We equip mapping firms with complete survey aircraft and fit each customer's own sensors. We need a fixed-wing, twin-boom pusher UAV that flies all day from small paved strips.

1. Take-off mass at most 85 kg, with up to 20 kg of payload.
2. Span 4.6 m and length at most 4 m. Taken down for a van, no piece may be longer than 2.2 m.
3. Cruise at about 110 km/h, for at least 7 hours with our standard camera, on ordinary petrol.
4. The standard camera weighs 4.5 kg and measures 168 x 170 mm, 195 mm high. Its lens barrel, 60 mm across, reaches 28 mm below its feet and looks straight down. Four M5 screws hold it, 150 mm apart across and 72 mm along. The lens lies on the centre line, 38 mm behind the rear pair.
5. The crew must be able to balance it by hand for any payload from 4.5 to 20 kg.
6. Electrical supply of 25 V and 400 W, shared by aircraft and payload.
7. It must take a landing at full mass with 1.8 m/s of sink, steer on the ground, and stop within 150 m of touching down at 22 m/s.
8. If control or main power is lost in flight, it must come down at no more than 6 m/s.
9. It works outdoors at -10 to 35 °C, in full sun, dew and light rain.
10. The actuators of the flying surfaces must change from outside, with hand tools and without cutting a lead.
11. We take 30 a year. This is a middle-priced product: cost counts, but not before endurance and safe recovery.
12. The maker is a light engineering firm with machining, sheet metal, welding, woodwork, plastics forming and industrial printing. It has suppliers for castings, mouldings, springs, tube, engines and avionics. It lays up no laminates.

**Design reasoning**

**What 85 kg asks of the structure**

The weight is 834 N on about 2 m² of wing. I design for 3.8 g in flight, so each half wing lifts 1.58 kN, centred 0.94 m from the middle.

A landing at 1.8 m/s brings ½ × 85 × 1.8² = 138 J, half of it to each main leg. At an estimated leg stiffness of 88 N/mm that peaks at 3.5 kN a wheel. The two wheels together give some 8 g, which sizes whatever carries equipment in the pod.

At 40 m/s the stabilizer can push with 980 Pa × 0.37 m² × 0.75 = 270 N. Each boom takes half, 1.55 m behind the wing's box, and so twists the wing with 210 N m.

**Where the wing parts**

Two half wings that meet in the middle would be 2.3 m long and miss the van limit. I part the wing at the pod's flanks and again at x 568, just outside the booms. The boom loads then stay in a short, stiff inner panel, and an outer panel with its winglet is about 1.74 m long.

One carbon tube, 45 mm outside and 40 inside, runs through all the joints. At the root joint I count on it alone: 1.58 kN × 0.80 m = 1.26 kN m on 3,360 mm³, or about 375 MPa. A 35 mm tube with the same wall would see 650 MPa. A 20 mm tube 150 mm behind it takes the twist. Straps with M6 screws stop the panels sliding off.

**Skins without laminates**

Sandwich shells would be the usual choice, but the maker lays up none. Injection moulds for such large skins don't pay at 30 a year. I form the wing skins from 1.15 mm polycarbonate over plywood and aluminium ribs, and the pod's two halves from 2 mm.

Bare sheet is too soft. Between ribs and webs its fields would be some 160 mm wide and buckle in shear at about 0.9 MPa, where the boom's twist asks 2.9. Spruce stringers, 4 x 8 mm on edge, cut the inner panel's fields to about 58 mm, which buckle at about 5 MPa.

Polycarbonate also swells in the sun, which brings the skins to some 55 °C. Bonded at 35 °C, the weakest fields may ripple, as they bear only 16 K more. I bond the skins at 45 °C, so that sunshine adds only some 10 K and they lie taut in the cold.

Fins, winglets, covers and control surfaces have double curves or hollow insides. They are sintered in PA12, which needs no tools. Frames are laser-cut birch plywood, with aluminium where wing and gear loads enter.

**Engine, propeller and petrol**

At a lift-to-drag ratio of 10, cruise takes 83 N × 30.6 m/s = 2.54 kW. A climb of 3 m/s adds 2.5 kW, and at 65% propeller efficiency that makes 7.8 kW. A bought 200 cm³ opposed twin gives 14 kW, or 19 N m at 7,000 rpm, without a gearbox. It stands on four rubber isolators and drives a 780 mm propeller. The tips clear the booms by 95 mm and the runway by 177 mm. As the nose rises, the fins' lower lobes touch first, at about 13°; the propeller would touch at about 19°.

The 20 litre tank lies round the centre of gravity, so burning fuel hardly moves the balance. Petrol attacks polycarbonate, so nylon troughs line the belly under tank and carburettor and drain through the keel. The plywood firewall has a stainless face toward the engine, and a normally closed valve shuts off the fuel.

**Camera and balance**

The camera stands on two tapped rails, over an 84 mm clear opening with a glass in the belly. Engine and tail are heavy, so a light payload needs weight in the nose. Eight 10 mm steel plates of 0.59 kg drop over two studs, under wing nuts. A plate has 0.59 × 1.05 m = 0.62 kg m about the centre of gravity, and a kilogram of payload 0.59 kg m. So each further kilogram takes one plate out, until none is left at 12.5 kg of payload. Beyond that the centre of gravity moves forward.

**Standing, steering and stopping**

The main leg is one bow of 7075 plate, 15 mm thick and 80 wide in the middle. It is its own spring, with no dampers or pivots. At the bolts it sees 3.5 kN × 315 mm / 3,000 mm³ = 367 MPa, which 6061 would not bear. The bolt holes lie in lugs beside the bending section.

The nose leg slides 40 mm on a spring of 150 to 650 N, which takes 16 J. Bought electric brakes of 6 N m on 140 mm tyres give 171 N together, or 2 m/s².

**Torque at each surface**

One bought servo serves all axes: 1.5 N m held, 5 at stall. The hinge coefficients below are assumed.

- Elevator half, 40 m/s: 980 Pa × 0.043 m² × 0.09 m × 0.3 = 1.1 N m.
- Aileron: 1.3 N m.
- Rudder: 0.7 N m.
- Flap pair, 30 m/s: 2.5 N m. A 54 mm horn on a 30 mm servo arm gives 2.7, which is a thin margin on a guess. The true coefficient must be found before release; if it is higher, the horn must grow or the flap speed fall.
- Nose steering: 130 N on the wheel × 0.6 × 18 mm of trail at the ground = 1.4 N m at rest. With the centre of gravity about 0.5 m up and 0.85 m between the axles, the brakes' 171 N add 100 N to the wheel, which makes 2.5 N m. A 30 mm servo arm would hold only 1.5, and a long lever like the flaps' would run into the power board. So the link sits in the arm's inner hole, 14 mm out, which gives 2.9. The wheel turns 20° each way, for a turn of 2.3 m radius.
- Throttle and parachute latch: about 1 N m each, estimated.

The surfaces turn on 4 mm stainless rods. Each of their servos hangs on a screwed cover and has a screw-locking plug.

**Coming down without control**

A gliding descent needs working controls, so I carry a parachute. Its trigger has its own battery and receiver. It stops the engine, draws the cover's latch 1.5 s later, and fires an ejector after another 0.2 s. The ejector throws the pack over the stopped propeller. The riser lies outside on the crown, under a strip that it tears off, and is looped round the wing joiner's socket, close to the centre of gravity.

**Leads and hoses**

The 25 V generator charges a six-cell battery of 22.2 V in the nose, away from the petrol. Wing and tail leads part at blind-mate connectors, which close as the joints slide home. Spark leads stay behind the firewall. The servo board is varnished and stands in a case with a skirted lid.

**Order of work**

The skeleton is built round the tank, with nose leg and boards fitted while they can be reached. The two pod halves then close round it. Main gear, engine, wing panels and tail follow. Camera, parachute and trim plates go in last. The tank is shut in by bonded frames, so changing it means cutting the pod open. The buyer has yet to agree to that.

**Check against the brief**

The design can't be released before the bow is changed, the flaps' hinge coefficient is found, parts and work are priced, and the tests named below are passed.

- Mass and payload: narrowly missed with a full tank. I allot 49 kg to the dry aircraft, which with 20 kg and 15 kg of fuel makes 84. The parts so far add up to about 51.3 kg, which leaves 13.7 kg of fuel beside 20 kg of payload. Above 85 − 51.3 − 15 = 18.7 kg of payload the crew must fill by weight, to 85 kg in all; the 7 hours are asked only with the camera. To carry 20 kg with a full tank, the airframe must lose 1.3 kg.
- Span: met, just under 4.6 m. Length: met, 3.6 m with the pitot.
- Longest piece: met, 1.96 m for the pod with engine, pitot drawn.
- Cruise and endurance: to be tested. About 2 kg/h is expected, so 15 kg lasts some 7.5 hours with the camera. Above 2.1 kg/h the tank must grow. The two-stroke burns ordinary petrol with oil mixed in.
- Camera fit: met. The rails' holes are 150 mm apart across and 72 along, the lens lies 38 mm behind the rear pair, and its barrel ends 6 mm above the glass.
- Balance by hand: to be tested by weighing; estimated at 20 to 33% of the mean chord.
- 25 V and 400 W: the generator is rated for it while the engine runs, but its supplier must confirm the output at cruise revs. The battery alone gives about 22 V.
- Landing: not yet met on paper; to be tested once the bow is changed. Local peaks at the bow's lugs are estimated at 490 MPa, above the 470 or so at which 7075-T6 plate this thick may yield. The lugs need larger fillets or the bow a wider middle, and their fatigue life has to be worked out.
- Steering: to be tested. On paper the geared-down servo holds 2.9 N m against 2.5 under braking; it steers more slowly for that. Stopping: 22² / (2 × 2) = 121 m on paper, to be tested. The brakes don't hold full thrust, so run-ups need chocks.
- Descent at 6 m/s: to be tested. It takes 834 N / (½ × 1.225 × 6²) = 38 m² of drag area, which the parachute's supplier must state. It will bend the bow, which is then replaced; the buyer is still to be asked about that.
- Weather: to be tested. The weakest skin fields may ripple from 16 K above bonding temperature, and the sun brings 10. Bonded at 45 °C, the skins pull harder in the cold, which has to be tested. Petrol spilt outside must be wiped off at once. A splash is easily missed, so the paint on pod, wings and stabilizer must keep petrol out. I choose a two-part polyurethane, water-based because strong solvents attack polycarbonate too; it is still to be proven on bent samples.
- Actuators from outside: met for all eight.
- 30 a year: the processes suit it, but the hours of forming, printing and assembly still have to be added up. Only the formed polycarbonate pieces and the tank need moulds, and simple ones.
- Price: not costed; parts and work must be priced before release.

design.py (build123d, millimetres) builds the pieces and their assembly, and ends with product, the parts list, where each made piece names the folder of its shop programs. Part 1 of 6:

FILE: design.py
"""Twin-boom pusher UAV, 4.6 m span. X runs to the left wing tip, Y aft from the nose, Z up from the runway."""

from contextlib import contextmanager
from functools import cache
from itertools import accumulate
from math import acos, ceil, cos, dist, hypot, pi, radians, sin, sqrt, tan

from build123d import *


GLUE = 0.12  # bond line
BUTT, BEDDING = 0.085, 0.14  # room at a formed skin's edges, and under what is screwed to its free side
SEAM = 0.7  # gap round a cover

# ---- Pod. Rows: y, half width, keel, widest line, crown, fullness above, fullness below
POD_ROWS = [
    (0, 10, 373, 383, 393, 2.0, 2.0),
    (30, 30, 364, 385, 410, 2.0, 2.0),
    (100, 62, 348, 390, 451, 2.1, 2.2),
    (250, 102, 326, 403, 510, 2.3, 2.4),
    (450, 132, 314, 425, 555, 2.7, 2.6),
    (700, 148, 309, 447, 608, 3.0, 2.8),
    (950, 148, 307, 462, 652, 3.1, 2.8),
    (1200, 141, 306, 474, 679, 3.2, 2.8),
    (1430, 128, 314, 492, 688, 3.3, 2.8),
    (1670, 100, 352, 515, 669, 3.3, 2.6),
]
POD_WALL = 2.0
POD_DRAFT = 1.5
POD_END = 1665
COVER_WALL, RIM_WALL, RIM_WIDTH = 1.8, 2.2, 14
# Openings and covers in side view: y, z, corner radius
NOSE_HATCH = [(116, 720), (116, 440, 12), (655, 464, 42), (705, 720)]
CHUTE_HATCH = [(776, 720), (776, 570, 12), (1028, 629, 12), (1058, 720)]
DECK_HATCH = [(1172, 720), (1156, 659, 12), (1430, 662), (1590, 638, 4), (1590, 720)]
SCOOP = [(1448, 659), (1516, 606, 12), (1552, 643)]
ENGINE_BAY = [(1172, 720), (1156, 659, 12), (1430, 662), *SCOOP, (1572, 640), (1572, 450, 70), (1700, 380), (1700, 720)]
BOW_NOTCH = [(1255, 280), (1371, 280), (1371, 346, 11), (1255, 346, 11)]
PORT_NOTCH = [(632, 280), (738, 280), (738, 322, 11), (632, 322, 11)]
POD_OPENINGS = {"nose hatch": NOSE_HATCH, "parachute hatch": CHUTE_HATCH, "deck and engine bay": ENGINE_BAY, "notch for the bow": BOW_NOTCH, "notch for the camera port": PORT_NOTCH}
# A scoop's duct: x and y where its ramp begins and ends; z of its outlet's sill; its wall and the flange under the skin
DUCT_RAMP, DUCT_SILL, DUCT_WALL, DUCT_LAP = ((97, 1436), (66, 1530)), 624, 1.2, 8
PORT_D, PORT_GLASS, PORT_Z, PORT_LAP = 84, (92, 2), 316, 8  # clear opening, glass, its seat, and the flange under the skin
CHUTE_TAB = [(-44, 790), (-44, 754, 10), (44, 754, 10), (44, 790)]  # seen from above
NOSE_SCREWS = [(170, 451), (400, 461), (600, 470)]  # y, z
DECK_SCREWS = [(1200, 666), (1410, 668)]
CHUTE_MAGNETS = [(1014, 635), (1022, 655)]
NOSE_ANTENNA_Y, DECK_ANTENNA_Y, GPS_Y = 394, 1387, 1100
NOSE_GRIP = ((160, 192), 11, 0.7)  # y, width and depth of the finger recess on the nose cover
BLADE_Y, BLADE, BLADE_STUD = 866, (48, 58, 9), (8, 12)  # the antenna under the keel: chord, depth and thickness
KEEL_STRIP = (30, 1.2)  # the strips that back the keel's seam
LINER, LINER_TOP, LINER_LIP, LINER_END = 1, 398, 2, 5  # the nylon troughs that keep petrol off the skin: wall, top, overhang, and height of their ends
SPOUT_D, SPOUT_BORE, SPOUT_REACH = 8, 5, 6  # a trough drains through the keel
OVERFLOW_Y, OVERFLOW, OVERFLOW_REACH = 1090, (4, 3, 46), 22  # the tank's overflow pipe: outside, bore, length
# The parachute's riser, 20 mm webbing, lies on the crown under a strip that it tears off; seen from above
RISER_WAY, RISER = [(-24, 1030), (-24, 1046), (-43, 1076), (-43, 1130), (0, 1176), (0, 1190)], (22, 2.3)  # width and height of its channel
TEAR_STRIP, TEAR_STRIP_Y, TONGUE_END = (28, 3.3), 1040, 1330
TEAR_GROOVE, TEAR_WEB = 1.5, 0.85  # beside the deck's tongue
CUP_AT, CUP = (-80, 1110, 628), (42, 32, 28, 3)  # the filler's cup: outside, collar, recess, floor
VENT_AT, VENT_D, VENT_R, VENT_RISE, VENT_REACH = (88, 1110, 630), 10, 15, 25, 55
VENT_TEE, VENT_BRANCH, VENT_NIPPLE = 16, 10, 8  # the body under the vent, how far down its branch leaves, and their nipples
PITOT_Z, PITOT_LENGTH, PITOT_D = 383, 235, 12
# On the right flank: y, z and the thread of the bush
FLANK_FITTINGS = {"Master switch": (330, 412, 12), "Ignition switch": (372, 416, 6), "Ignition lamp": (400, 418, 6), "Parachute switch": (800, 420, 6)}

# ---- Inside the pod
PLY = 6
NOSE_FRAME_Y, AVIONICS_FRAME_Y, SADDLE_FRAME_Y, PAYLOAD_FRAME_Y, TANK_FRAME_Y = 190, 448, 616, 755, 979
SPAR_FRAME_Y, SPAR_FRAME = (1173, 1377), 12
FRAME_DOUBLER, DOUBLER_TOP = 4, (415, 530)  # the rear one, nearer the bow, runs on up the frame's posts
GEAR_BEARER, GEAR_TENON = (20, 18), (336, 348)  # width and height; z of its tenons
FIREWALL_Y, FIREWALL, FIRE_SHIELD = 1556, 12, 0.4
SHIELD_Y = FIREWALL_Y + FIREWALL + FIRE_SHIELD
# On the firewall: x, z. Petrol passes on the right, and leads in the middle and on the left
FUEL_VALVE_AT, FIREWALL_GROMMETS, SPARK_CLIPS = (-74, 580), [(0, 588), (76, 590)], [(-20, 608), (-74, 608)]
NOSE_FLOOR_Z, FLOOR_Z, SHELF_Z = 360, 340, 556
SHELF_WIDTH, SHELF_WALL, SHELF_BOSS = 160, 2.5, 6
BEARER_X, BEARER, BEARER_PLAY = 87, 8, 0.25
LONGERON_D = 12
LOWER_LONGERON = (Vector(68, 186, 378), Vector(120, 985, 378))
UPPER_LONGERON = (Vector(118, 979, 562), Vector(94, 1567, 568))
TANK_Y, TANK_Z, TANK_HALF = (991, 1540), (364, 553), (126, 99.5)  # 20 litres
TANK_CORNER, TANK_EDGE, TANK_WALL, TANK_PLAY = 55, 20, 3, 3
FILLER_Y, FILLER_D = 1034, 36
HEADER_AT, HEADER_D, HEADER_LENGTH = (0, 1112, 585), 48, 80
FILTER_AT, FILTER_D, FILTER_LENGTH = (-42, 1100, 569), 16, 40
BATTERY_Y, BATTERY = 272, (104, 76, 70)
# Trim weights balance engine and tail under a light payload; each further kilogram of payload takes one out
TRIM_PLAN, TRIM, TRIM_COUNT, TRIM_Y, TRIM_PITCH = [(34, 138, 6), (50, 228, 6)], 10, 8, 176, 40
TRIM_STUD, BACKING_PLATE = (115, 100), 6  # a stud's length, and how far it stands over the floor's underside
TRAY_Y, DAMPER, DAMPER_PITCH = 380, 12, (100, 104)
CAMERA_Y, CAMERA, LENS_Y, RAIL_X = 647, (168, 170, 128), 685, 75
CAMERA_SCREW_Y, RAIL_SCREW_Y, CAMERA_GRAMS = (-72, 0), (-40, 60), 4500
LENS_D, LENS_BARREL = 56, (60, 28)
CHUTE, CHUTE_PLAY, BOX_WALL, BOX_TOP = (180, 148, 252), 1, 1.2, 596
CHUTE_Y = TANK_FRAME_Y - BOX_WALL - CHUTE_PLAY - CHUTE[1] / 2
# The ejector's bag throws the pack out at 10 m/s, and pushes on the floor with 1.2 kN
EJECTOR, EJECTOR_FOOT, EJECTOR_PITCH, LIFT_PLATE, INFLATOR = (176, 144, 12), 4, (150, 118), 2, (36, 20)
BEAM_X, BEAM_DEPTH, BEAM_TENON = 45, 22, (324, 334)
LATCH_AT, LATCH_D, LATCH_TRAVEL = Vector(0, 804.5, 568.5), 8, 14
LATCH_SPRING_AT, LATCH_SPRING_D, LATCH_SPRING = (22, 809, 565), 10, 25
COVER_SPRING = (LATCH_SPRING_D, 1, LATCH_SPRING)  # outside, wire, fitted length
# Boxes: length, width, height and place; the first three are placed on the avionics tray
AUTOPILOT = ((80, 48, 24), Pos(0, 358))
RADIO = ((56, 40, 18), Pos(-18, 406))
AIR_DATA = ((24, 20, 10), Location((42, 406, 0), (0, 0, 90)))
IGNITION = ((56, 44, 26), Plane((66, SHIELD_Y, 426), (0, 0, 1), (0, 1, 0)).location)
RECTIFIER = ((56, 44, 24), Plane((-66, SHIELD_Y, 426), (0, 0, 1), (0, 1, 0)).location)
TRIGGER = ((56, 36, 22), Plane((72, PAYLOAD_FRAME_Y + PLY, 548), (1, 0, 0), (0, 1, 0)).location)
SERVO_BOARD = ((110, 84), Pos(0, 1292, SHELF_Z + SHELF_WALL + SHELF_BOSS))
POWER_BOARD = ((124, 84), Plane((0, AVIONICS_FRAME_Y, 478), (1, 0, 0), (0, -1, 0)).location)
BOARD, BOARD_EDGE, AUTOPILOT_SOCKETS, TRIGGER_SOCKETS = 1.6, 5, 5, 3
CASE_ROOM, CASE_TOP, CASE_WALL, CASE_SCREWS = (116, 88), 617, 1.5, (126, 72)  # the servo board's case: inside, rim, wall and the lid's screws
LID_SKIRT, LID_COLLAR, LID_WAYS = 4, 7, {"signals": (-12, -31), "supply": (8, 19)}  # each collar is named for its thickest cable
# Where the plugs stand on the two boards
POWER_PLUGS = {
    "battery": (-36, 31), "master switch": (-4, 13), "generator": (34, 31), "servo supply": (47, 12), "payload": (52, -8),
    "trigger": (52, -22), "avionics": (22, -33), "ignition": (0, -33), "fuel valve": (-14, -33), "lamp": (-52, -22), "ignition switch": (-52, -6),
}
SERVO_PLUGS = {
    **{f"{hand} {name}": (s * 47, y) for hand, s in (("left", 1), ("right", -1)) for name, y in (("brake", -27), ("flap", -18), ("aileron", -9), ("elevator", 0), ("rudder", 9))},
    "nose steering": (34, -36), "signals": (-12, -34), "fuel level": (-35, -36), "supply": (8, 16), "throttle": (-34, 35), "tacho": (18, 35), "head temperature": (33, 35),
}

# ---- Servos and linkages. A servo's frame: Z along its shaft, 0 on top of the arm; its case runs toward +Y and lies on a plate at +X
CRANK, CRANK_RAKE, LEVER = 30, 12, 4
STEERING_CRANK = (14, 20)  # the inner hole of a servo's arm gears the steering down; degrees that the arm stands outward there
FLAP_HORN, FLAP_RAKE = 54, 24  # the flap's long horn gears its servo down
SERVO_WIDTH, SERVO_CASE, SERVO_DEPTH, SERVO_FLANGE = 20, (-10, 30.5), 45, (-17, -14.5)
SERVO_HOLES = [(x, y) for y in (-13.75, 34.25) for x in (-5, 5)]  # standard size, 48 x 10
SERVO_PLATE = 11
SERVO_SOCKET_Z, SERVO_PLUG = -40.5, (8, 10, 5)  # in the middle of the case's far end; the plug's diameter and length, and its thread's length
SERVO_WINDOW = [(-21, -48, 4), (41, -48, 4), (41, 10, 4), (-21, 10, 4)]  # y, z
SERVO_COVER_SCREWS = [(y, z) for y in (-26, 46) for z in (-48, 10)]
SERVO_COVER, BRACKET_BASE = 1.6, 3
BRACKET_SCREWS = [(-14.75, -32), (35.25, -32)]
BALL_HEIGHT, LINK_LENGTH = 7, 20

# ---- Wing, in its own frame: the straight trailing edge is Y = 0 and the chord plane Z = 0
INCIDENCE = 1
WING = Location((0, 1575, 580), (-INCIDENCE, 0, 0))
ROOT_CHORD, TIP_CHORD = 580, 310
THICKNESS, CAMBER, CAMBER_AT = 0.14, 0.035, 0.4  # section
EDGE = 1.5  # half the trailing edge
SKIN = 1.15
NOSE_STRIP, NOSE_LAP = 0.95, 14  # the strip that both skins lap onto, and how far it reaches behind the leading edge
ROOT_X, PANEL_X, TIP_X = 142, 568, 2098
HINGE_Y, HINGE_Z, NOSE_R = -95, 9, 15
SHROUD = 9  # a skin ends this far ahead of its hinge line
# Panels: first and last x, their chords, y of the rear edge, thickness, camber
INNER = (ROOT_X, PANEL_X, ROOT_CHORD, ROOT_CHORD, 0, THICKNESS, CAMBER)
OUTER = (PANEL_X, TIP_X, ROOT_CHORD, TIP_CHORD, HINGE_Y - SHROUD, THICKNESS, CAMBER)
# Inside the wing
JOINER, LOCATOR, WING_CABLES = (-360, 20), (-210, 17), (-300, 17)  # y, z
JOINER_D, LOCATOR_D, SOCKET_WALL, TUBE_STOP = 45, 20, 1.5, 3
CABLE_HOLE, CONNECTOR = 20, (-18, 18)  # the backs of socket and plug, from the joint's face
TUBE_LEAD, SOCKET_MOUTH, ROD_LEAD = 1, 0.5, 1  # lead-in chamfers
FRONT_SPAR, REAR_SPAR = (0.22, 6), (0.56, 3)  # fraction of the chord, thickness of the web
CAP = (16, 4)
DOUBLER, DOUBLER_TAB = 3, 24  # carries the load from the sockets' ribs into the front spar
RIB = 4
INNER_RIBS = (ROOT_X, 307, 472, PANEL_X - RIB)
OUTER_RIBS = ((PANEL_X, 6), (866, 6), (1078, 4), (1290, 4), (1586, 4), (1795, 4), (2046, 4))  # x, thickness
SERVO_RIBS = ((1395, 4), (1903, 4))  # each closes a servo's bay
BAY_WEB, BAY_WEBS = 3, {"Front": 0.22, "Middle": 0.56, "Rear": 0.905}  # between the inner panel's ribs; fraction of the chord
# The skins are bonded at 45 C, so that they lie taut in the cold and sunshine adds only some 10 K.
# Spruce stringers on edge part them into narrow strips: share of the skin's chord, upper (1) or lower (-1) skin, first x, length
WING_STRINGER, TAIL_STRINGER = (4, 8), (3, 6)
INNER_STRINGERS = [(share, way, ROOT_X + 0.5, 425 if share < 0.5 else 333) for share in (0.12, 0.315, 0.415, 0.49, 0.645, 0.735, 0.82) for way in (1, -1)]
OUTER_STRINGERS = [
    *((share, way, PANEL_X + 1, length) for share, length in ((0.135, 1246), (0.78, 732), (0.88, 1246)) for way in (1, -1)),
    (0.34, 1, PANEL_X + 1, 732),
    (0.37, -1, PANEL_X + 1, 732),
    (0.49, 1, PANEL_X + 3, 1484),
    (0.595, 1, PANEL_X + 1, 1484),
    *((share, -1, x, length) for share in (0.49, 0.595) for x, length in ((PANEL_X + 1, 732), (1394, 408), (1902, 147))),
]
SOCKET_END = sum(OUTER_RIBS[1])
TUBE_END = SOCKET_END - 0.5
SPAR_END = sum(OUTER_RIBS[-1])
CLOSER, CLOSER_GAP = 3, 3  # the web ahead of a control surface
BRACKET, BRACKET_HOLES = 3, (-30, -46)
HINGE_X = [x + t + BRACKET / 2 for x, t in OUTER_RIBS[0:5:2]]
HINGE_D, HINGE_BORE = 4, 4.4
SURFACE_LENGTH, SURFACE_WALL = 499, 1.0
END_GAP, END_BOSS = 3, (9, 1)  # room for the nylon to grow at each end of a surface, and the boss that it bears on
FLAP_TIE = (48, -4.5, 8)  # y, z from the hinge, diameter
FLAP_REACH, REACH = 170, 110  # from a servo's shaft to its hinge line
STRAP, STRAP_PITCH = (22, 70, 2), 50
ROOT_STRAP, PANEL_STRAP = (157, -476), (PANEL_X + 1, -485)  # x, y; the second lies under the wing
LOCK_ARMS = (36, 20)
WINGLET_SCREWS = [(2076, -235), (2076, -160)]
WINGLET_WALL, WINGLET_VENTS = 1.3, (-250, -200, -150)
# Winglet rows: x, z, lean of the section, leading edge, trailing edge, thickness, camber
WINGLET_ROWS = [
    (TIP_X, 0, 0, -TIP_CHORD, 0, THICKNESS, CAMBER),
    (2118, 1, 5, -305, 0, 0.138, 0.034),
    (2136, 4, 15, -295, 1, 0.13, 0.031),
    (2153, 11, 30, -273, 3, 0.12, 0.026),
    (2167, 22, 47, -238, 6, 0.112, 0.02),
    (2177, 37, 62, -208, 9, 0.105, 0.014),
    (2185, 56, 68, -190, 13, 0.1, 0.01),
    (2201, 98, 69, -164, 20, 0.1, 0.01),
    (2226, 163, 69, -126, 31, 0.1, 0.01),
    (2251, 228, 69, -88, 42, 0.1, 0.01),
    (2271, 280, 69, -58, 51, 0.1, 0.01),
    (2282, 309, 69, -37, 55, 0.1, 0.01),
    (2290, 330, 69, -6, 57, 0.1, 0.01),
    (2297, 346, 69, 34, 57, 0.14, 0.01),
]

# ---- Booms and fins. The tail's frame stands at the booms' rear ends and is pitched as the wing is
BOOM_X, BOOM_Z, BOOM_D, BOOM_LENGTH = 520, 14, 70, 1045
TAIL = WING * Pos(0, BOOM_LENGTH, BOOM_Z)
BOOM_BORE, SLEEVE_D, SLEEVE_WALL = 66.3, 66, 1.5
SLEEVE_Y, TAIL_SLEEVE_Y = (-110, 110), (-80, 70)  # about the joints
SLEEVE_NOSE = 6  # the taper that leads a boom onto its sleeve
BOOM_JOINT = SLEEVE_Y[1] + SLEEVE_NOSE
SADDLE_HALF, SADDLE_TIP = 36, -272
SADDLE_ROWS = [(-280, 14, -8, 52), (-230, 27, -17, 54), (-170, 33, -21, 52.5), (-110, 35, -21.2, 50.2), (-55, 35, -21, 49), (0, 35, -21, 49)]  # y, half width, bottom, top
FIN_WALL, FIN_SPLIT = 1.3, 190  # the fin's tip is a piece of its own, to fit the printer
FIN_SPIGOT = (375, 530)  # y
RUDDER_SWEEP, RUDDER_Z, RUDDER_Y = 18.5, (-58, 385), 496
RUDDER_CHORD, RUDDER_R, RUDDER_HORN, RUDDER_GAP = 70, (11, 8), 151, 3
# Fin rows: y, z of the upper or leading outline, y, z of the lower or trailing one, thickness, roundness (1 a tube, 0 an aerofoil)
FIN_ROWS = [
    (0, 35, 0, -35, 70, 1),
    (40, 35.5, 45, -38, 70.5, 1),
    (80, 38, 100, -46, 70, 1),
    (120, 42, 160, -62, 65, 0.95),
    (158, 49, 225, -84, 57, 0.85),
    (190, 60, 295, -112, 52, 0.72),
    (215, 73, 370, -136, 47, 0.58),
    (234, 85, 445, -147, 44, 0.45),
    (249, 96, 510, -141, 42, 0.33),
    (261, 106, 548, -110, 41, 0.22),
    (272, 117, 573, -52, 40, 0.12),
    (284, 130, 597, 20, 39, 0.05),
    (298, 148, 622, 95, 38, 0),
    (318, 176, 643, 158, 36, 0),
    (350, 222, 664, 222, 34, 0),
    (395, 286, 686, 286, 31, 0),
    (440, 350, 707, 350, 27, 0),
    (472, 395, 722, 396, 24, 0),
    (490, 412, 730, 420, 20, 0),
    (512, 420, 734, 432, 10, 0),
]

# ---- Stabilizer, in its own frame as the wing
STAB = TAIL * Pos(0, 530, 6)
STAB_X, STAB_CHORD, STAB_THICKNESS = 483, 380, 0.1
ELEVATOR_Y, ELEVATOR_R = -90, 12.5
TAILPLANE = (-STAB_X, STAB_X, STAB_CHORD, STAB_CHORD, ELEVATOR_Y - SHROUD, STAB_THICKNESS, 0)
STAB_SPAR, STAB_DOWEL, STAB_CABLE_Y = (-285, 20), (-154, 8), -200  # y, diameter
STAB_RIBS = (-STAB_X, -334, -172, -RIB - BRACKET / 2, 168, 330, STAB_X - RIB)
STAB_STRINGERS = [  # as the wing's; the third of the lower skin stops at the servos' bays
    *((share, way, 0.5 - STAB_X, 965) for share in (0.18, 0.4, 0.59, 0.78) for way in (1, -1) if (share, way) != (0.59, -1)),
    *((0.59, -1, x, length) for x, length in ((0.5 - STAB_X, 152), (-171.5, 343), (330.5, 152))),
]
ELEVATOR_LENGTH = STAB_X - BRACKET / 2 - 2 * END_GAP
STUB_BLISTERS, BLISTER = (-356, -165), (14, 5)  # y on top of the fin's stub; diameter and height
ROOT_PLATE = ((3, 25), (-14, 8), 1.2)  # y, z and height of the square plate on the fin's inner side
FIN_PAD = 29  # the strap's seat, from the fin's middle plane
PLUG_LENGTH = 22

# ---- Main gear. A wheel's frame: Z along the axle, 0 on the leg's outer face
MAIN_Y, MAIN_TYRE, MAIN_RIM = 1313, (140, 48), (74, 82)
BOW, BOW_TOP, BOW_FLAT, BOW_R, BOW_WIDTH, BOW_FOOT = 15, 340, 97, 225, (80, 30), 18
BOW_BOLTS, BOW_PLAY = (112, 94), 6
BOW_LUG = [(9.5, 0, 10), (7.5, 15, 7)]  # each hole of the middle lies in a lug, outside the section that bends: half of its outline
BOW_BANDS = (28, 50, 72)  # degrees round the bend
LEG_X = BOW_FLAT + BOW_R + BOW
WHEEL = Plane((LEG_X, MAIN_Y, MAIN_TYRE[0] / 2), (0, 1, 0), (1, 0, 0)).location
AXLE_D, WHEEL_MIDDLE, WHEEL_BEARINGS = 12, 34, (24, 44)
BRAKE_D, BRAKE_GAP, BRAKE_FACE, BRAKE_PCD, BRAKE_PIN = 60, 0.3, 19.5, 46, 22

# ---- Nose gear, in the strut's frame: Z up the strut, 0 level with the axle
RAKE, TRAIL, NOSE_TYRE, NOSE_RIM = 8, 10, (110, 36), (58, 66)
NOSE = Location((0, 452, NOSE_TYRE[0] / 2 + TRAIL * sin(radians(RAKE))), (-RAKE, 0, 0))
FORK, FORK_GAP, FORK_TOP, FORK_WIDTH, FORK_R = 4, 44, 66, 26, 5
CROWN_TOP, CROWN_SCREW_X = 82, 12.5
PISTON_D, PISTON_TOP, STROKE = 14, 205, 40
STRUT_D, STRUT_BORE, STRUT_SEAT, STRUT_Z, GLAND = 22, 16, 20, (138, 385), 14
LINK_PIVOTS, LINK_Y, SCISSOR, PIVOT_D, LUG = (74, 146), -23, 54, 4, 8
PIVOT_SEAT = PIVOT_D - 0.03  # where a dowel is pressed in
COLLAR, BRACE_Z, BRACE_Y, BRACE_TOP = 14, 166, 24, Vector(0, 599, 325)
CIRCLIP, CIRCLIP_GROOVE, BRACE_PLAY = 1.2, (21, 1.3), 0.1  # DIN 471, 22 x 1.2
SCREW_POCKET = (4.1, 1)  # takes the tip of a collar's set screw
PILLOW, PILLOW_Z, PILLOW_SCREW_X, GEAR_FRAME_Y, GEAR_FRAME = 24, (272, 348), 18, 24, 9
PILLOW_SCREW_Z = (5, PILLOW - 5)
STEERING_X, STEERING_PIN_Z = 66, 377
SPRING_PLUG, BRACE_BOLT_HOLE, PILLOW_BORE = 14, 5.3, 29
BEARING_PRESS = 0.01  # seats are so much under the outer rings

# ---- Engine, in its own frame: Y aft along the crankshaft, 0 on the mounting face
ISOLATOR, ISOLATOR_PITCH, ENGINE_PLATE, ENGINE_PITCH = (25, 20), (90, 136), 6, 64
ISOLATOR_STUD, TEE_NUT = 12, (7.5, 9, 19, 1.3)  # barrel and its length, flange and its thickness
ENGINE = Pos(0, SHIELD_Y + ISOLATOR[1] + ENGINE_PLATE, 567)
CYLINDER_Y, CYLINDER_X, FIN_SIZE = (62, 78), (62, 128), 100
SILENCER_X, SHROUD_AT, SHROUD_SHEET = 92, Vector(98, 30, FIN_SIZE / 2 + 2), 1.5
SHROUD_RUNS, SHROUD_BENDS, SHROUD_WIDTH, SHROUD_R = (80, 30, 18), (35, 50), 80, 3
SHROUD_CHEEK = [(16, 0), (16, 7, 3), (58, 30, 6), (76, 4), (76, 0)]  # along the lip, and down from the cheek's bend
SHROUD_LEG, SHROUD_FOOT_Z = (16, 7), 38  # the leg that props the lip: width, and reach past its screw; height of that screw on the cylinder
THROTTLE_AT, THROTTLE_SERVO_Z, THROTTLE_IDLE = Vector(30, 64, -70), 415, -5
PROP_FACE, PROP_HUB, PROP_D, PROP_PITCH, PROP_TURNED, PROP_PCD = 231, (64, 32), 780, 406, -5, 40
PROP = ENGINE * Pos(0, PROP_FACE, 0) * Rot(0, PROP_TURNED, 0) * Rot(-90, 0, 0)  # Z aft, blades along Y
BLADE_ROWS = [(20, 46, 26), (60, 46, 19), (110, 50, 13), (170, 55, 10), (230, 54, 8), (290, 47, 6), (340, 37, 4.5), (375, 27, 3), (PROP_D / 2, 17, 2)]  # radius, chord, thickness
SPINNER_D, SPINNER_LENGTH, BACKPLATE, CLAMP_PLATE = 120, 118, 3, 4


# ---------------------------------------------------------------- sketches, places and features

X, Y, Z = Vector(1, 0, 0), Vector(0, 1, 0), Vector(0, 0, 1)
CUT, KEEP = Mode.SUBTRACT, Mode.INTERSECT


def outline(corners):
    """A face through corners (u, v) or (u, v, radius)."""
    turns = []
    for before, corner, after in zip(corners[-1:] + corners[:-1], corners, corners[1:] + corners[:1]):
        p, r = Vector(corner[:2]), sum(corner[2:])
        a, b = ((Vector(c[:2]) - p).normalized() for c in (before, after))
        half = radians(a.get_angle(b)) / 2
        turns.append([p + a * (r / tan(half)), p + (a + b).normalized() * (r / sin(half) - r), p + b * (r / tan(half))] if r else [p])
    edges = []
    for turn, after in zip(turns, turns[1:] + turns[:1]):
        if len(turn) == 3:
            edges.append(Edge.make_three_point_arc(*turn))
        if (after[0] - turn[-1]).length > 1e-6:
            edges.append(Edge.make_line(turn[-1], after[0]))
    return Face(Wire(edges))


def oblong(u, v, radius=0):
    return outline([(u[0], v[0], radius), (u[1], v[0], radius), (u[1], v[1], radius), (u[0], v[1], radius)])


def both_sides(corners):
    """Corners at +u, followed by their mirror images."""
    return corners + [(-c[0], *c[1:]) for c in corners[::-1]]


def hull(a, ra, b, rb):
    """Two circles and the tangents that join them."""
    a, b = Vector(a), Vector(b)
    way, lean = (b - a).normalized(), acos((ra - rb) / (b - a).length)
    up, down = (way * cos(lean) + Z.cross(way) * (s * sin(lean)) for s in (1, -1))
    return Face(Wire([
        Edge.make_three_point_arc(a + up * ra, a - way * ra, a + down * ra),
        Edge.make_line(a + down * ra, b + down * rb),
        Edge.make_three_point_arc(b + down * rb, b + way * rb, b + up * rb),
        Edge.make_line(b + up * rb, a + up * ra),
    ]))


def grown(face, by):
    return Face(face.outer_wire().offset_2d(by))


def facing(point, way, toward=Y):
    """The place at point with Z along way, and Y as near to toward as it can be."""
    way = Vector(way).normalized()
    across = Vector(toward).cross(way)
    return Plane(Vector(point), across if across.length > 1e-6 else X, way).location


def side(at, s, turn=Location()):
    """A place on the left (s = 1), or its mirror image on the right (s = -1); turn brings X square to the piece's plane of symmetry."""
    p = Plane(at * turn)
    return Plane((s * p.origin.X, p.origin.Y, p.origin.Z), (p.x_dir.X, s * p.x_dir.Y, s * p.x_dir.Z), (s * p.z_dir.X, p.z_dir.Y, p.z_dir.Z)).location * turn.inverse()


def pair(at):
    return [at, side(at, -1)]


def spot(at, *point):
    return (at * Pos(*point)).position


def heading(at, way=Z):
    return spot(at, *way) - at.position


def pegs(places, d, depth, rise=0.0, mode=Mode.ADD):
    """Round bosses from rise above each place to depth under it."""
    places = places if isinstance(places, list) else [places]
    add([Solid.make_cylinder(d / 2, depth + rise, Plane(at).offset(-depth)) for at in places], mode=mode)


def holes(places, d, depth, rise=1.0):
    pegs(places, d, depth, rise, CUT)


def countersinks(places, d):
    """Seats for ISO 10642 heads, flush with each place."""
    add([Solid.make_cone(d / 2, 1.12 * d + 1, 0.62 * d + 1, Plane(at).offset(-0.62 * d)) for at in places], mode=CUT)


def prism(face, plane, first, last):
    plane = plane if isinstance(plane, Plane) else Plane(plane)
    return Solid.extrude(plane.offset(first).location * face, plane.z_dir * (last - first))


def box(x, y, z):
    return Solid.make_box(x[1] - x[0], y[1] - y[0], z[1] - z[0], Plane((x[0], y[0], z[0])))


def discs(centres, d, mode=CUT):
    with Locations(*centres):
        Circle(d / 2, mode=mode)


def lathed(profile):
    """A piece turned about Z from its corners (radius, z) or (radius, z, rounding)."""
    with BuildPart() as piece:
        with BuildSketch(Plane.XZ):
            add(outline(profile))
        revolve(axis=Axis.Z)
    return piece.part


def ring(bore, outside, first, last, edge=0.0):
    """The profile of a tube, with its outer edges broken."""
    r, q = bore / 2, outside / 2
    return [(r, first), *([(q - edge, first), (q, first + edge), (q, last - edge), (q - edge, last)] if edge else [(q, first), (q, last)]), (r, last)]


def other_hand(piece):
    with BuildPart() as twin:
        add(piece.mirror(Plane.YZ))
    return twin.part


def reframed(piece, at):
    """The piece as seen from the place at."""
    with BuildPart() as turned:
        add(at.inverse() * piece)
    return turned.part


# ---------------------------------------------------------------- sculpted bodies


def spline(points):
    return Edge.make_spline([Vector(p) for p in points], parameters=list(range(len(points))))


def loop(*runs):
    """A closed outline: a spline through each run of points, and straight lines between the runs."""
    edges = []
    for run, after in zip(runs, runs[1:] + runs[:1]):
        if len(run) > 1:
            edges.append(spline(run))
        edges.append(Edge.make_line(run[-1], after[0]))
    return Wire(edges)


def smooth_row(stations, rows, s):
    """The row at station s, on smooth curves through the rows."""
    last = len(rows) - 1
    k = min(max(sum(a <= s for a in stations) - 1, 0), last - 1)
    h = stations[k + 1] - stations[k]
    t = (s - stations[k]) / h
    values = []
    for column in zip(*rows):
        p, q = ((column[min(i + 1, last)] - column[max(i - 1, 0)]) / (stations[min(i + 1, last)] - stations[max(i - 1, 0)]) for i in (k, k + 1))
        values.append((1 + 2 * t) * (1 - t) ** 2 * column[k] + t * (1 - t) ** 2 * h * p + t * t * (3 - 2 * t) * column[k + 1] + t * t * (t - 1) * h * q)
    return values


def pod_row(y):
    return smooth_row([sqrt(row[0] + 12) for row in POD_ROWS], POD_ROWS, sqrt(y + 12))[1:]


def pod_skin(y, angle):
    half, bottom, mid, top, above, below = pod_row(y)
    c, s = cos(radians(angle)), sin(radians(angle))
    n, high = (above, top - mid) if s > 0 else (below, mid - bottom)
    r = (abs(c) ** n + abs(s) ** n) ** (-1 / n)
    return Vector(half * r * c, y, mid + r * s * (high - tan(radians(POD_DRAFT)) * abs(half * r * c)))


def pod_normal(y, angle):
    along = pod_skin(y + 0.5, angle) - pod_skin(y - 0.5, angle)
    return along.cross(pod_skin(y, angle + 0.2) - pod_skin(y, angle - 0.2)).normalized()


def pod_point(y, angle, depth=0.0):
    """The point at station y that lies depth under the skin; angle 0 is the left flank, 90 the crown."""
    n = pod_normal(y, angle)
    return pod_skin(y, angle) - Vector(n.X, 0, n.Z) * (depth / (n.X**2 + n.Z**2))


def pod_seat(y, z):
    """The place on the left flank at y and z, with Z pointing outward and Y aft."""
    low, high = -90, 90
    for _ in range(30):
        angle = (low + high) / 2
        low, high = (angle, high) if pod_skin(y, angle).Z < z else (low, angle)
    return facing(pod_skin(y, angle), pod_normal(y, angle))


def crown(y):
    return pod_row(y)[3]


def keel(y):
    return pod_row(y)[1]


@cache
def pod_body(depth, y0, y1, first=-90, last=90, past=0):
    """The pod from y0 to y1 and from one angle to another, depth under its skin; past carries it over the middle plane."""
    count, steps = max(round((sqrt(y1 + 12) - sqrt(y0 + 12)) * 0.9), 4), round((last - first) / 7.5)
    sections = []
    for k in range(count + 1):
        y = (sqrt(y0 + 12) + (sqrt(y1 + 12) - sqrt(y0 + 12)) * k / count) ** 2 - 12
        run = [pod_point(y, first + (last - first) * i / steps, depth) for i in range(steps + 1)]
        beyond = [[run[i] + Vector(-past, 0, way * past * 0.03)] for i, way in ((-1, 1), (0, -1))] if past else []
        sections.append(loop(run, *beyond))
    return Solid.make_loft(sections)


def foil(u, chord, thickness, camber, way, roundness=0.0):
    """Height of the upper (way 1) or lower (-1) face of a NACA four-digit section at the fraction u of its chord."""
    naca = 5 * (0.2969 * sqrt(u) - 0.126 * u - 0.3516 * u**2 + 0.2843 * u**3 - 0.1036 * u**4)
    half = thickness * chord * (naca + roundness * (sqrt(max(u * (1 - u), 0)) - naca))
    mean = camber * chord * (1 - ((u - CAMBER_AT) / (CAMBER_AT if u < CAMBER_AT else 1 - CAMBER_AT)) ** 2)
    return mean + way * (half + EDGE * (1 - 0.9 * roundness) * u**2)


def panel_skin(panel, x, s, way):
    """A point of a panel's skin: s runs from 0 at the leading edge to 1 at the rear edge."""
    x0, x1, chord0, chord1, rear, thickness, camber = panel
    ends = []
    for end, chord in ((x0, chord0), (x1, chord1)):
        u = s * s * (chord + rear) / chord
        ends.append(Vector(end, (u - 1) * chord, foil(u, chord, thickness, camber, way)))
    return ends[0] + (ends[1] - ends[0]) * ((x - x0) / (x1 - x0))


def panel_run(panel, x, way, depth=0.0, steps=20):
    """The upper or lower curve at x, depth under the skin."""
    run = [panel_skin(panel, x, 0, way) + Vector(0, depth, 0)]
    for k in range(1, steps + 1):
        point = panel_skin(panel, x, k / steps, way)
        t = (point - panel_skin(panel, x, k / steps - 1e-4, way)).normalized()
        run.append(point + (Vector(0, way * t.Z, -way * t.Y) if k < steps else Vector(0, 0, -way / t.Y)) * depth)
    return run


def panel_point(panel, x, y, way):
    nose = panel_skin(panel, x, 0, way).Y
    return panel_skin(panel, x, sqrt((y - nose) / (panel[4] - nose)), way)


def panel_seat(panel, x, y, way, reach=10):
    """A place on a panel's skin, with Z pointing outward and Y aft."""
    along = panel_point(panel, x, y + reach, way) - panel_point(panel, x, y - reach, way)
    across = panel_point(panel, x + reach, y, way) - panel_point(panel, x - reach, y, way)
    return facing(panel_point(panel, x, y, way), across.cross(along) * way)


def panel_section(panel, x, depth=0.0):
    return loop(panel_run(panel, x, 1, depth)[::-1] + panel_run(panel, x, -1, depth)[1:])


def panel_body(panel, x0, x1, depth=0.0):
    return Solid.make_loft([panel_section(panel, x, depth) for x in (x0, x1)], ruled=True)


def foil_section(nose, tail, up, thickness, camber=0.0, roundness=0.0, wall=0.0, steps=16):
    """A whole section from nose to tail, thickness in mm along up; with wall, the room inside it."""
    chord, along = (tail - nose).length, (tail - nose).normalized()

    def height(u, way):
        return foil(u, chord, thickness / chord, camber, way, roundness)

    def inside(u, way):
        slope = (height(u + 1e-4, way) - height(u - 1e-4, way)) / (2e-4 * chord)
        return height(u, way) - way * wall * hypot(1, slope)

    def run(first, last, face, way):
        spots = [first + (last - first) * (1 - cos(pi * k / steps)) / 2 for k in range(steps + 1)]
        return [nose + along * (u * chord) + up * face(u, way) for u in spots]

    if not wall:
        return loop(run(0, 1, height, 1)[::-1] + run(0, 1, height, -1)[1:])
    roomy = [k / 1000 for k in range(1, 1000) if inside(k / 1000, 1) - inside(k / 1000, -1) > 2 + 0.15 * thickness]
    return loop(run(roomy[0], roomy[-1], inside, 1)[::-1], run(roomy[0], roomy[-1], inside, -1))


@cache
def winglet_body(wall=0.0):
    stations = list(accumulate((dist(a[:2], b[:2]) for a, b in zip(WINGLET_ROWS, WINGLET_ROWS[1:])), initial=0))
    spots = sorted(stations + [(a + b) / 2 for a, b in zip(stations, stations[1:])])
    rows = [smooth_row(stations, WINGLET_ROWS, s) for s in ([3, *spots[1:-5]] if wall else spots)]
    return Solid.make_loft([
        foil_section(Vector(x, nose, z), Vector(x, tail, z), Vector(-sin(radians(lean)), 0, cos(radians(lean))), thickness * (tail - nose), camber, wall=wall)
        for x, z, lean, nose, tail, thickness, camber in rows
    ])


@cache
def fin_body(wall=0.0):
    rows = FIN_ROWS[1:-2] if wall else FIN_ROWS
    return Solid.make_loft([foil_section(Vector(0, y0, z0), Vector(0, y1, z1), Vector(1, 0, 0), thickness, 0, roundness, wall * (1 + 0.8 * roundness)) for y0, z0, y1, z1, thickness, roundness in rows])


# ---------------------------------------------------------------- pod

JOINER_SOCKET, LOCATOR_SOCKET = JOINER_D + 2 * SOCKET_WALL, LOCATOR_D + 2 * SOCKET_WALL
WING_BORES = [(JOINER, JOINER_SOCKET + 0.3), (LOCATOR, LOCATOR_SOCKET + 0.3), (WING_CABLES, CABLE_HOLE)]
BRACE_FOOT = spot(NOSE, 0, BRACE_Y, BRACE_Z)
FLANK_SEATS = {name: side(pod_seat(y, z), -1) for name, (y, z, _) in FLANK_FITTINGS.items()}
# The troughs under tank and carburettor: first and last y, and the y of the drain
LINERS = {
    "Front liner": (TANK_FRAME_Y + PLY + GLUE, SPAR_FRAME_Y[0] - GLUE, 1150),
    "Middle liner": (SPAR_FRAME_Y[0] + SPAR_FRAME + FRAME_DOUBLER + GLUE, SPAR_FRAME_Y[1] - FRAME_DOUBLER - GLUE, 1200),
    "Rear liner": (SPAR_FRAME_Y[1] + SPAR_FRAME + GLUE, FIREWALL_Y - GLUE, 1400),
    "Engine tray": (SHIELD_Y + GLUE, POD_END + LINER_LIP, 1576),
}


def belly_crossing(a, b):
    """Where the line from a to b passes the keel."""
    y = a.Y
    for _ in range(4):
        y = a.Y + (b.Y - a.Y) * (keel(y) + POD_WALL / 2 - a.Z) / (b.Z - a.Z)
    return y


def pod_holes(s):
    """Place, diameter and depth of each drilled hole in the left (1) or right (-1) half."""
    belly = [(belly_crossing(NOSE.position, spot(NOSE, 0, 0, 100)), 27), (belly_crossing(BRACE_FOOT, BRACE_TOP), 26), (BLADE_Y, BLADE_STUD[0] + 0.5)]
    belly += [(y, SPOUT_D + 0.5) for y in (OVERFLOW_Y, *(drain for *_, drain in LINERS.values()))]
    found = [(facing((0, y, keel(y) - 3), -Z), d, 12) for y, d in belly] + [(Pos(0, GPS_Y, crown(GPS_Y) + 2), 12, 8)]
    found += [(side(WING * facing((ROOT_X + 3, *centre), X), s), ceil(2 * d) / 2, 45) for centre, d in WING_BORES]
    if s > 0:
        return found + [(Pos(VENT_AT) * Pos(0, 0, 40), VENT_D + 0.1, 25)]
    return found + [(Pos(CUP_AT) * Pos(0, 0, 42), CUP[1], 28)] + [(FLANK_SEATS[name] * Pos(0, 0, 1), d + 0.2, 5) for name, (_, _, d) in FLANK_FITTINGS.items()]


@cache
def pod_shell():
    with BuildPart() as shell:
        add(pod_body(0, 0, POD_END))
        add(pod_body(POD_WALL, -1, POD_END + 2, past=1), mode=CUT)
        add(box((BUTT, 200), (BUTT, POD_END + 1), (200, 800)), mode=KEEP)
        with BuildSketch(Plane.YZ):
            add([outline(corners) for corners in POD_OPENINGS.values()])
        extrude(amount=200, both=True, mode=CUT)
    return shell.part


def make_pod_half(s):
    with BuildPart() as half:
        add(pod_shell() if s > 0 else pod_shell().mirror(Plane.YZ))
        add([Solid.make_cylinder(d / 2, depth, Plane(at).offset(-depth)) for at, d, depth in pod_holes(s)], mode=CUT)
    return half.part


def pod_patch(face, outer, inner, first=-15, last=195):
    """The layer between two depths under the skin, within a face drawn in side view."""
    y0, y1 = round(face.bounding_box().min.X) - 4, round(face.bounding_box().max.X) + 4
    with BuildPart() as patch:
        add(pod_body(outer, y0, y1, first, last))
        add(prism(face, Plane.YZ, -200, 200), mode=KEEP)
        add(pod_body(inner, y0 - 2, y1 + 2, first - 7.5, last + 7.5), mode=CUT)
    return patch.part


def cover_seats(spots):
    return [at for y, z in spots for at in pair(pod_seat(y, z))]


def antenna_seat(y):
    return Pos(0, y, round(crown(y + 13)) + 1)


def screwed_cover(corners, screws, antenna_y):
    shell = pod_patch(grown(outline(corners), -SEAM), 0, COVER_WALL)
    with BuildPart() as doubler:
        add(pod_body(0.9, antenna_y - 40, antenna_y + 40, 52.5, 127.5))
        pegs(antenna_seat(antenna_y), 68, 40, 20, KEEP)
        add(pod_body(4, antenna_y - 44, antenna_y + 44, 45, 135), mode=CUT)
    with BuildPart() as cover:
        add([shell, doubler.part])
        pegs([at * Pos(0, 0, -1) for at in cover_seats(screws)], 11, POD_WALL + 0.1 - 1)
        holes(cover_seats(screws), 3.4, 4)
        countersinks(cover_seats(screws), 3)
        pegs(antenna_seat(antenna_y), 26, 10)
        holes(antenna_seat(antenna_y), 8.4, 12)
    return cover.part


def make_nose_cover():
    """A finger recess with a thumb rib lifts its front."""
    (first, last), width, depth = NOSE_GRIP
    plain = screwed_cover(NOSE_HATCH, NOSE_SCREWS, NOSE_ANTENNA_Y)
    with BuildPart() as recess:
        add(prism(oblong((-width / 2, width / 2), (first, last), 5), Plane.XY, crown(first) - 4, crown(last) + 4))
        add(pod_body(depth, first - 10, last + 10, 30, 150), mode=CUT)
    with BuildPart() as cover:
        add(plain)
        add(recess.part, mode=CUT)
        pegs(facing((width / 2 - 1.5, last - 9, crown(last - 9) + 0.2), X), 3, width - 3)
    return cover.part


def riser_plan(width):
    """The riser's way over the crown."""
    with BuildSketch() as plan:
        with BuildLine():
            FilletPolyline(*RISER_WAY, radius=20)
        trace(line_width=width)
        discs(RISER_WAY[-1:], width, Mode.ADD)
    return plan.sketch.face()


def riser_notch(first, last):
    """Lets the riser out at the back of the parachute's hatch, between two distances from the tear strip's front."""
    x = RISER_WAY[0][0]
    return box((x - RISER[0] / 2, x + RISER[0] / 2), (TEAR_STRIP_Y + first, TEAR_STRIP_Y + last), (640, 700))


def make_rear_deck():
    """The riser goes in by a slot under the tear strip; as it swings aft it tears out a tongue between two blind grooves."""
    plain, first = screwed_cover(DECK_HATCH, DECK_SCREWS, DECK_ANTENNA_Y), RISER_WAY[-1][1]
    with BuildPart() as grooves:
        with BuildSketch(Plane.XY.offset(660)):
            with Locations((0, (first + TONGUE_END) / 2)):
                with GridLocations(RISER[0], 0, 2, 1):
                    Rectangle(TEAR_GROOVE, TONGUE_END - first)
        extrude(amount=40)
        add(pod_body(TEAR_WEB, first - 10, TONGUE_END + 10, 45, 135), mode=KEEP)
    with BuildPart() as deck:
        add(plain)
        add(prism(riser_plan(RISER[0]), Plane.XY, 660, 700), mode=CUT)
        add(grooves.part, mode=CUT)
    return deck.part


def duct_way(wall=0.0):
    """The air's way from the left scoop through the firewall to the pod's end, grown by wall."""
    (front, low, back), ((x0, y0), (x1, y1)) = SCOOP, DUCT_RAMP
    lead, trail = ((Vector(p) - Vector(low[:2])).normalized() for p in (front, back))
    start, sill = Vector(front) + lead * 20, Vector(low[:2]) + trail * ((DUCT_SILL - low[1]) / trail.Y)
    seen = outline([(start.X, 720), (start.X, start.Y), low, (sill.X, sill.Y), (POD_END, DUCT_SILL), (POD_END, 720)])
    plan = outline([(200, y0), (x0, y0), (x1, y1, 60), (x1, POD_END), (200, POD_END)])
    seen, plan = (grown(face, wall) if wall else face for face in (seen, plan))
    return prism(seen, Plane.YZ, 0, 220) & prism(plan, Plane.XY, 560, 740)


@cache
def make_scoop_duct():
    """Leads a scoop's air, and its rain, past the tank bay and through the firewall to the cylinder."""
    seat, (front, low, back), first = POD_WALL + GLUE, SCOOP, DUCT_RAMP[0][1]
    mouth = outline([front, low, back])
    with BuildPart() as flange:
        add(pod_body(seat, first - 12, FIREWALL_Y + 24, 7.5, 82.5))
        add(prism(grown(mouth, DUCT_LAP), Plane.YZ, DUCT_RAMP[1][0], 200), mode=KEEP)
        add(box((0, 200), (first, FIREWALL_Y - GLUE), (560, 740)), mode=KEEP)
        add(pod_body(seat + DUCT_WALL, first - 14, FIREWALL_Y + 26, 0, 90), mode=CUT)
    with BuildPart() as air:
        add(duct_way())
        add(pod_body(seat + DUCT_WALL, first - 14, FIREWALL_Y + 26, 0, 90), mode=KEEP)
    with BuildPart() as duct:
        add(pod_body(seat, first - 12, FIREWALL_Y + 24, 7.5, 82.5))
        add(duct_way(DUCT_WALL) & box((0, 200), (0, SHIELD_Y), (560, 740)), mode=KEEP)
        add(flange.part)
        add(air.part, mode=CUT)
        add(prism(mouth, Plane.YZ, 0, 200) & duct_way(), mode=CUT)
    return duct.part

def make_tear_strip():
    """Stuck over the riser with a tape that peels."""
    (width, height), y = TEAR_STRIP, (TEAR_STRIP_Y, RISER_WAY[-1][1] + TEAR_STRIP[0])
    with BuildPart() as channel:
        add(pod_body(-RISER[1], y[0] - 14, y[1] + 4, 45, 135))
        add(prism(riser_plan(RISER[0]), Plane.XY, 640, 700), mode=KEEP)
    with BuildPart() as strip:
        add(pod_body(-height, y[0], y[1], 52.5, 127.5))
        add(prism(riser_plan(width), Plane.XY, 640, 700), mode=KEEP)
        add(pod_body(-GLUE, y[0] - 8, y[1] + 8, 37.5, 142.5), mode=CUT)
        add(channel.part, mode=CUT)
    return strip.part


KEEL_SEAT = POD_WALL + 0.2  # the glue fills the keel's crease
KEEL_STRIPS = {"Front": (44, AVIONICS_FRAME_Y - 2), "Middle": (PORT_NOTCH[1][0] + PORT_LAP + 1, TANK_FRAME_Y + PLY)}
BLADE_AT = facing((0, BLADE_Y, keel(BLADE_Y) - 0.1), (0, keel(BLADE_Y + 10) - keel(BLADE_Y - 10), -20))


def make_keel_strip(name):
    """Both halves lap onto it."""
    (first, last), (width, thick) = KEEL_STRIPS[name], KEEL_STRIP
    with BuildPart() as strip:
        add(pod_body(KEEL_SEAT, first - 4, last + 4, -150, -30))
        add(box((-width / 2, width / 2), (first, last), (200, 400)), mode=KEEP)
        add(pod_body(KEEL_SEAT + thick, first - 6, last + 6, -157.5, -22.5), mode=CUT)
        if first < BLADE_Y < last:
            holes(BLADE_AT, BLADE_STUD[0] + 0.5, 8)
    return strip.part


def keel_seat(y, depth=0.0):
    return Pos(0, y, round(keel(y) + depth, 1))


def make_liner(name):
    """Lines the belly between two frames, backs the keel's seam, and drains clear of the skin."""
    first, last, drain = LINERS[name]
    ends = pod_patch(oblong((first, last), (200, LINER_TOP)), KEEL_SEAT, KEEL_SEAT + LINER_END, -172.5, -7.5)
    room = pod_body(KEEL_SEAT + LINER, round(first) - 8, round(last) + 8, -180, 0) & box((-200, 200), (first + LINER, last - LINER), (200, 500))
    spout = keel_seat(drain, KEEL_SEAT + LINER / 2 + 0.1)
    with BuildPart() as liner:
        add(ends)
        add(room, mode=CUT)
        pegs(spout, SPOUT_D, KEEL_SEAT + SPOUT_REACH)
        holes(spout, SPOUT_BORE, 20, 5)
        if first < MAIN_Y < last:
            add(prism(grown(outline(BOW_NOTCH), -LINER_LIP), Plane.YZ, -200, 200), mode=CUT)
        if first < OVERFLOW_Y < last:
            pegs(keel_seat(OVERFLOW_Y), SPOUT_D, SPOUT_REACH, 12)
            holes(keel_seat(OVERFLOW_Y), OVERFLOW[0] + 0.2, 20, 20)
    return liner.part


PORT_AT = Pos(0, LENS_Y, PORT_Z)


def make_camera_port():
    """Fills the notch under the lens, and carries the glass."""
    d, thick = PORT_GLASS
    plug = pod_patch(grown(outline(PORT_NOTCH), -GLUE), 0, KEEL_SEAT + 0.6, -150, -30)
    flange = pod_patch(grown(outline(PORT_NOTCH), PORT_LAP), KEEL_SEAT, KEEL_SEAT + 1.4, -157.5, -22.5)
    with BuildPart() as seat:
        pegs(PORT_AT, d + 6, 20, thick + 1)
        add(pod_body(1, LENS_Y - d, LENS_Y + d, -142.5, -37.5), mode=KEEP)
    with BuildPart() as port:
        add([plug, flange, seat.part])
        holes(PORT_AT, PORT_D, 20)
        holes(PORT_AT, d + 0.3, 0, 10)
    return port.part


def make_filler_cup():
    """Takes the filler valve's nut and its drips, which the skin would not bear."""
    (outside, collar, recess, floor), y = CUP, CUP_AT[1]
    with BuildPart() as neck:
        pegs(Pos(CUP_AT), collar - 2 * GLUE, 0, 60)
        add(pod_body(-0.5, y - 26, y + 26, 97.5, 172.5), mode=KEEP)
    with BuildPart() as cup:
        pegs(Pos(CUP_AT), outside, 0, 60)
        add(pod_body(POD_WALL + GLUE, y - 30, y + 30).mirror(Plane.YZ), mode=KEEP)
        add(neck.part)
        holes(Pos(CUP_AT) * Pos(0, 0, floor), recess, 0, 60)
        holes(Pos(CUP_AT), 12.2, 1, 60)
    return cup.part


LANYARD_EYE = Vector(0, CHUTE_Y, crown(CHUTE_Y) - 9.8)


def make_parachute_cover():
    """Its tab laps over the skin ahead of the hatch. One eye takes the latch pin, and swings clear of the hatch's edge; a second takes the pilot chute's lanyard."""
    inside = grown(outline(CHUTE_HATCH), -SEAM)
    shell = pod_patch(inside, 0, COVER_WALL)
    magnets = cover_seats(CHUTE_MAGNETS)
    with BuildPart() as tab:
        add(pod_body(-1.6, 745, 800, 45, 135))
        add(prism(outline(CHUTE_TAB), Plane.XY, 500, 700), mode=KEEP)
        add(pod_body(1, 740, 805, 30, 150), mode=CUT)
        add(pod_body(-GLUE, 742, 803, 37.5, 142.5) & box((-60, 60), (700, CHUTE_HATCH[0][0] + 2), (500, 700)), mode=CUT)
    with BuildPart() as cover:
        add([shell, tab.part])
        top = crown(LATCH_AT.Y - 7) - 1
        with BuildSketch(Plane.YZ):
            add(oblong((LATCH_AT.Y - 7, LATCH_AT.Y + 7), (LATCH_AT.Z - 8, top + 20), 6.5) & oblong((700, 900), (500, top)))
            add(outline([(LATCH_AT.Y - 7, top - 1), (LATCH_AT.Y + 7, top - 1), (LATCH_AT.Y + 7, crown(LATCH_AT.Y + 7) - 1), (LATCH_AT.Y - 7, top + 0.3)]))
            discs([(LATCH_AT.Y, LATCH_AT.Z)], LATCH_D + 0.5)
        extrude(amount=3, both=True)
        with BuildSketch(Plane.YZ):
            add(hull((LANYARD_EYE.Y, LANYARD_EYE.Z), 6, (LANYARD_EYE.Y + 3, LANYARD_EYE.Z + 3), 6.5))
            discs([(LANYARD_EYE.Y, LANYARD_EYE.Z)], 5)
        extrude(amount=3, both=True)
        x, y, z = LATCH_SPRING_AT
        pegs(Pos(x, y, z + LATCH_SPRING), LATCH_SPRING_D, 0, crown(y) - 1.6 - z - LATCH_SPRING)
        pegs([at * Pos(0, 0, -1) for at in magnets], 13, 3.2)
        holes([at * Pos(0, 0, -1.2) for at in magnets], 10.2, 5, 0)
        add(riser_notch(-9, 5), mode=CUT)
    return cover.part


def hatch_rim(corners, limit=None):
    """The lip that a cover lies on: half of it is bonded under the skin."""
    opening = outline([(y, z + 40 * (z > 700), *r) for y, z, *r in corners])
    band = grown(opening, RIM_WIDTH) - grown(opening, -RIM_WIDTH)
    return pod_patch((band & oblong((0, limit or POD_END), (300, 700))).face(), POD_WALL + GLUE, POD_WALL + GLUE + RIM_WALL)


def screwed_rim(corners, screws, limit=None):
    lip = hatch_rim(corners, limit)
    seats = [at * Pos(0, 0, -POD_WALL - 0.1) for at in cover_seats(screws)]
    with BuildPart() as rim:
        add(lip)
        pegs(seats, 10, 9)
        holes(seats, 4, 10)
    return rim.part


def make_nose_rim():
    return screwed_rim(NOSE_HATCH, NOSE_SCREWS)


def make_deck_rim():
    lip = screwed_rim(DECK_HATCH, DECK_SCREWS, DECK_HATCH[2][0])
    with BuildPart() as rim:
        add(lip)
        add(prism(oblong((-76, 76), (1170, POD_END), 10), Plane.XY, 600, 700), mode=CUT)
    return rim.part


def make_parachute_rim():
    lip = hatch_rim(CHUTE_HATCH)
    seats = [at * Pos(0, 0, -4.2) for at in cover_seats(CHUTE_MAGNETS)]
    with BuildPart() as rim:
        add(lip)
        add([box((-6, 6), (CHUTE_HATCH[0][0] + 1, LATCH_AT.Y), (590, 650)), riser_notch(-18, -2)], mode=CUT)
        pegs(seats, 23, 4.5, 1)
        holes(seats, 19, 0, 5)
        holes(seats, 10.2, 3)
    return rim.part


FAIRING_SCREWS = [facing((0, MAIN_Y + t * BOW_BOLTS[1] / 2, BOW_TOP - BOW - 8), -Z) for t in (1, -1)]


def make_belly_fairing():
    """Closes the notch under the main bow, and beside its legs."""
    under, half = BOW_TOP - BOW, BOW_WIDTH[0] / 2 + BOW_PLAY
    shell = pod_patch(grown(outline(BOW_NOTCH), -SEAM), 0, POD_WALL, -157.5, -22.5)
    with BuildPart() as fairing:
        add(shell)
        add(box((-200, 200), (MAIN_Y - half, MAIN_Y + half), (under - 1, 400)), mode=CUT)
        for at in FAIRING_SCREWS:
            y = at.position.Y
            pegs(Pos(0, y, under), 13, under - keel(y) - 1.2)
        holes(FAIRING_SCREWS, 4.5, 10)
        holes(FAIRING_SCREWS, 8.5, 0, 20)
        holes(keel_seat(MAIN_Y - half + 14), SPOUT_D, 2, 6)
    return fairing.part


def make_nose_block():
    """Fills the tip of the nose and carries the pitot's socket."""
    with BuildPart() as block:
        add(pod_body(POD_WALL + GLUE, 8, 42))
        add(pod_body(POD_WALL + GLUE, 8, 42).mirror(Plane.YZ))
        holes(facing((0, 0, PITOT_Z), -Y), PITOT_D + 0.2, 50)
    return block.part


PITOT_SOCKET = [(4, -34), (5.5, -34), (6, -33.5), (6, 0), (9.5, 0), (9.5, 1), (9, 17.5), (8.5, 18), (6.35, 18), (6.05, 17.7), (6.05, 2), (4, 2)]
PITOT_SCREWS = [facing((0, s * 9, 10), (0, s, 0)) for s in (1, -1)]


def make_pitot_socket():
    with BuildPart() as socket:
        add(lathed(PITOT_SOCKET))
        holes(PITOT_SCREWS, 3, 4)
    return socket.part


def make_pitot_boom():
    return lathed(ring(8, PITOT_D, 2, 145))


def make_pitot_probe():
    return lathed([(1, 125), (3.95, 125), (3.95, 145), (5, 145), (5, 160), (4, 162), (4, PITOT_LENGTH, 2.5), (1, PITOT_LENGTH)])


def make_stub_antenna():
    return lathed([(0, -18), (4, -18), (4, 0), (13, 0), (13, 5, 2), (10, 6), (9, 50, 4), (0, 50)])


def make_blade_antenna():
    """Z runs down from the keel."""
    (chord, depth, thick), (d, length) = BLADE, BLADE_STUD
    with BuildPart() as blade:
        with BuildSketch(Plane.YZ):
            add(outline([(-chord / 2, 0), (chord / 2, 0), (chord / 2, depth, 14), (8 - chord / 2, depth, 20)]))
        extrude(amount=thick, both=True)
        with BuildSketch():
            Ellipse(thick / 2, chord / 2 + 1)
        extrude(amount=depth, mode=KEEP)
        pegs(Pos(), d, length)
    return blade.part


def make_gps_antenna():
    return lathed([(0, -12), (5, -12), (5, 0), (27, 0), (27, 19, 7), (0, 21)])


def make_vent_block():
    """Steadies the vent under the skin."""
    with BuildPart() as block:
        pegs(Pos(VENT_AT), 26, 0, 60)
        add(pod_body(POD_WALL + GLUE, VENT_AT[1] - 20, VENT_AT[1] + 20), mode=KEEP)
        holes(Pos(VENT_AT), VENT_D + 0.2, 1, 60)
    return block.part


def make_vent_tee():
    """Its non-return valve lets air in from the vent, and no petrol out."""
    plug, end = VENT_D / 2 - 1.05, -VENT_TEE - VENT_NIPPLE
    branch = facing((0, -VENT_D / 2 - VENT_NIPPLE, -VENT_BRANCH), -Y)
    with BuildPart() as tee:
        add(lathed([(1, end), (2, end), (2, -VENT_TEE), (VENT_D / 2, -VENT_TEE), (VENT_D / 2, 0), (plug, 0), (plug, 8), (1, 8)]))
        pegs(branch, 4, VENT_NIPPLE + 2)
        holes(branch, 1.8, VENT_NIPPLE + VENT_D / 2)
    return tee.part


def make_fuel_vent():
    with BuildPart() as vent:
        with BuildLine(Plane.YZ) as path:
            FilletPolyline((0, 0), (0, VENT_RISE + VENT_R), (-VENT_REACH - VENT_R, VENT_RISE + VENT_R), radius=VENT_R)
        with BuildSketch():
            Circle(VENT_D / 2)
            Circle(VENT_D / 2 - 1, mode=CUT)
        sweep(path=path.line)
    return vent.part


# ---------------------------------------------------------------- frames and floors

GEAR_FRAME_AT = NOSE * Pos(0, GEAR_FRAME_Y, 0)
CABLE_SLOT, PILOT_HOLE = 14, 2.2
STEERING_SERVO = Plane((STEERING_X, GEAR_FRAME_Y - SERVO_PLATE - BRACKET_BASE, STRUT_Z[1]), Y, Z).location
LATCH_SERVO = Plane((-102, PAYLOAD_FRAME_Y + PLY + SERVO_PLATE + BRACKET_BASE, LATCH_AT.Z + 2.5), -Y, Z).location
THROTTLE_SERVO = Plane((THROTTLE_AT.X, SHIELD_Y + SERVO_PLATE + BRACKET_BASE, THROTTLE_SERVO_Z), -Y, X).location
LATCH_SCREWS = [(-14, LATCH_AT.Z), (14, LATCH_AT.Z)]
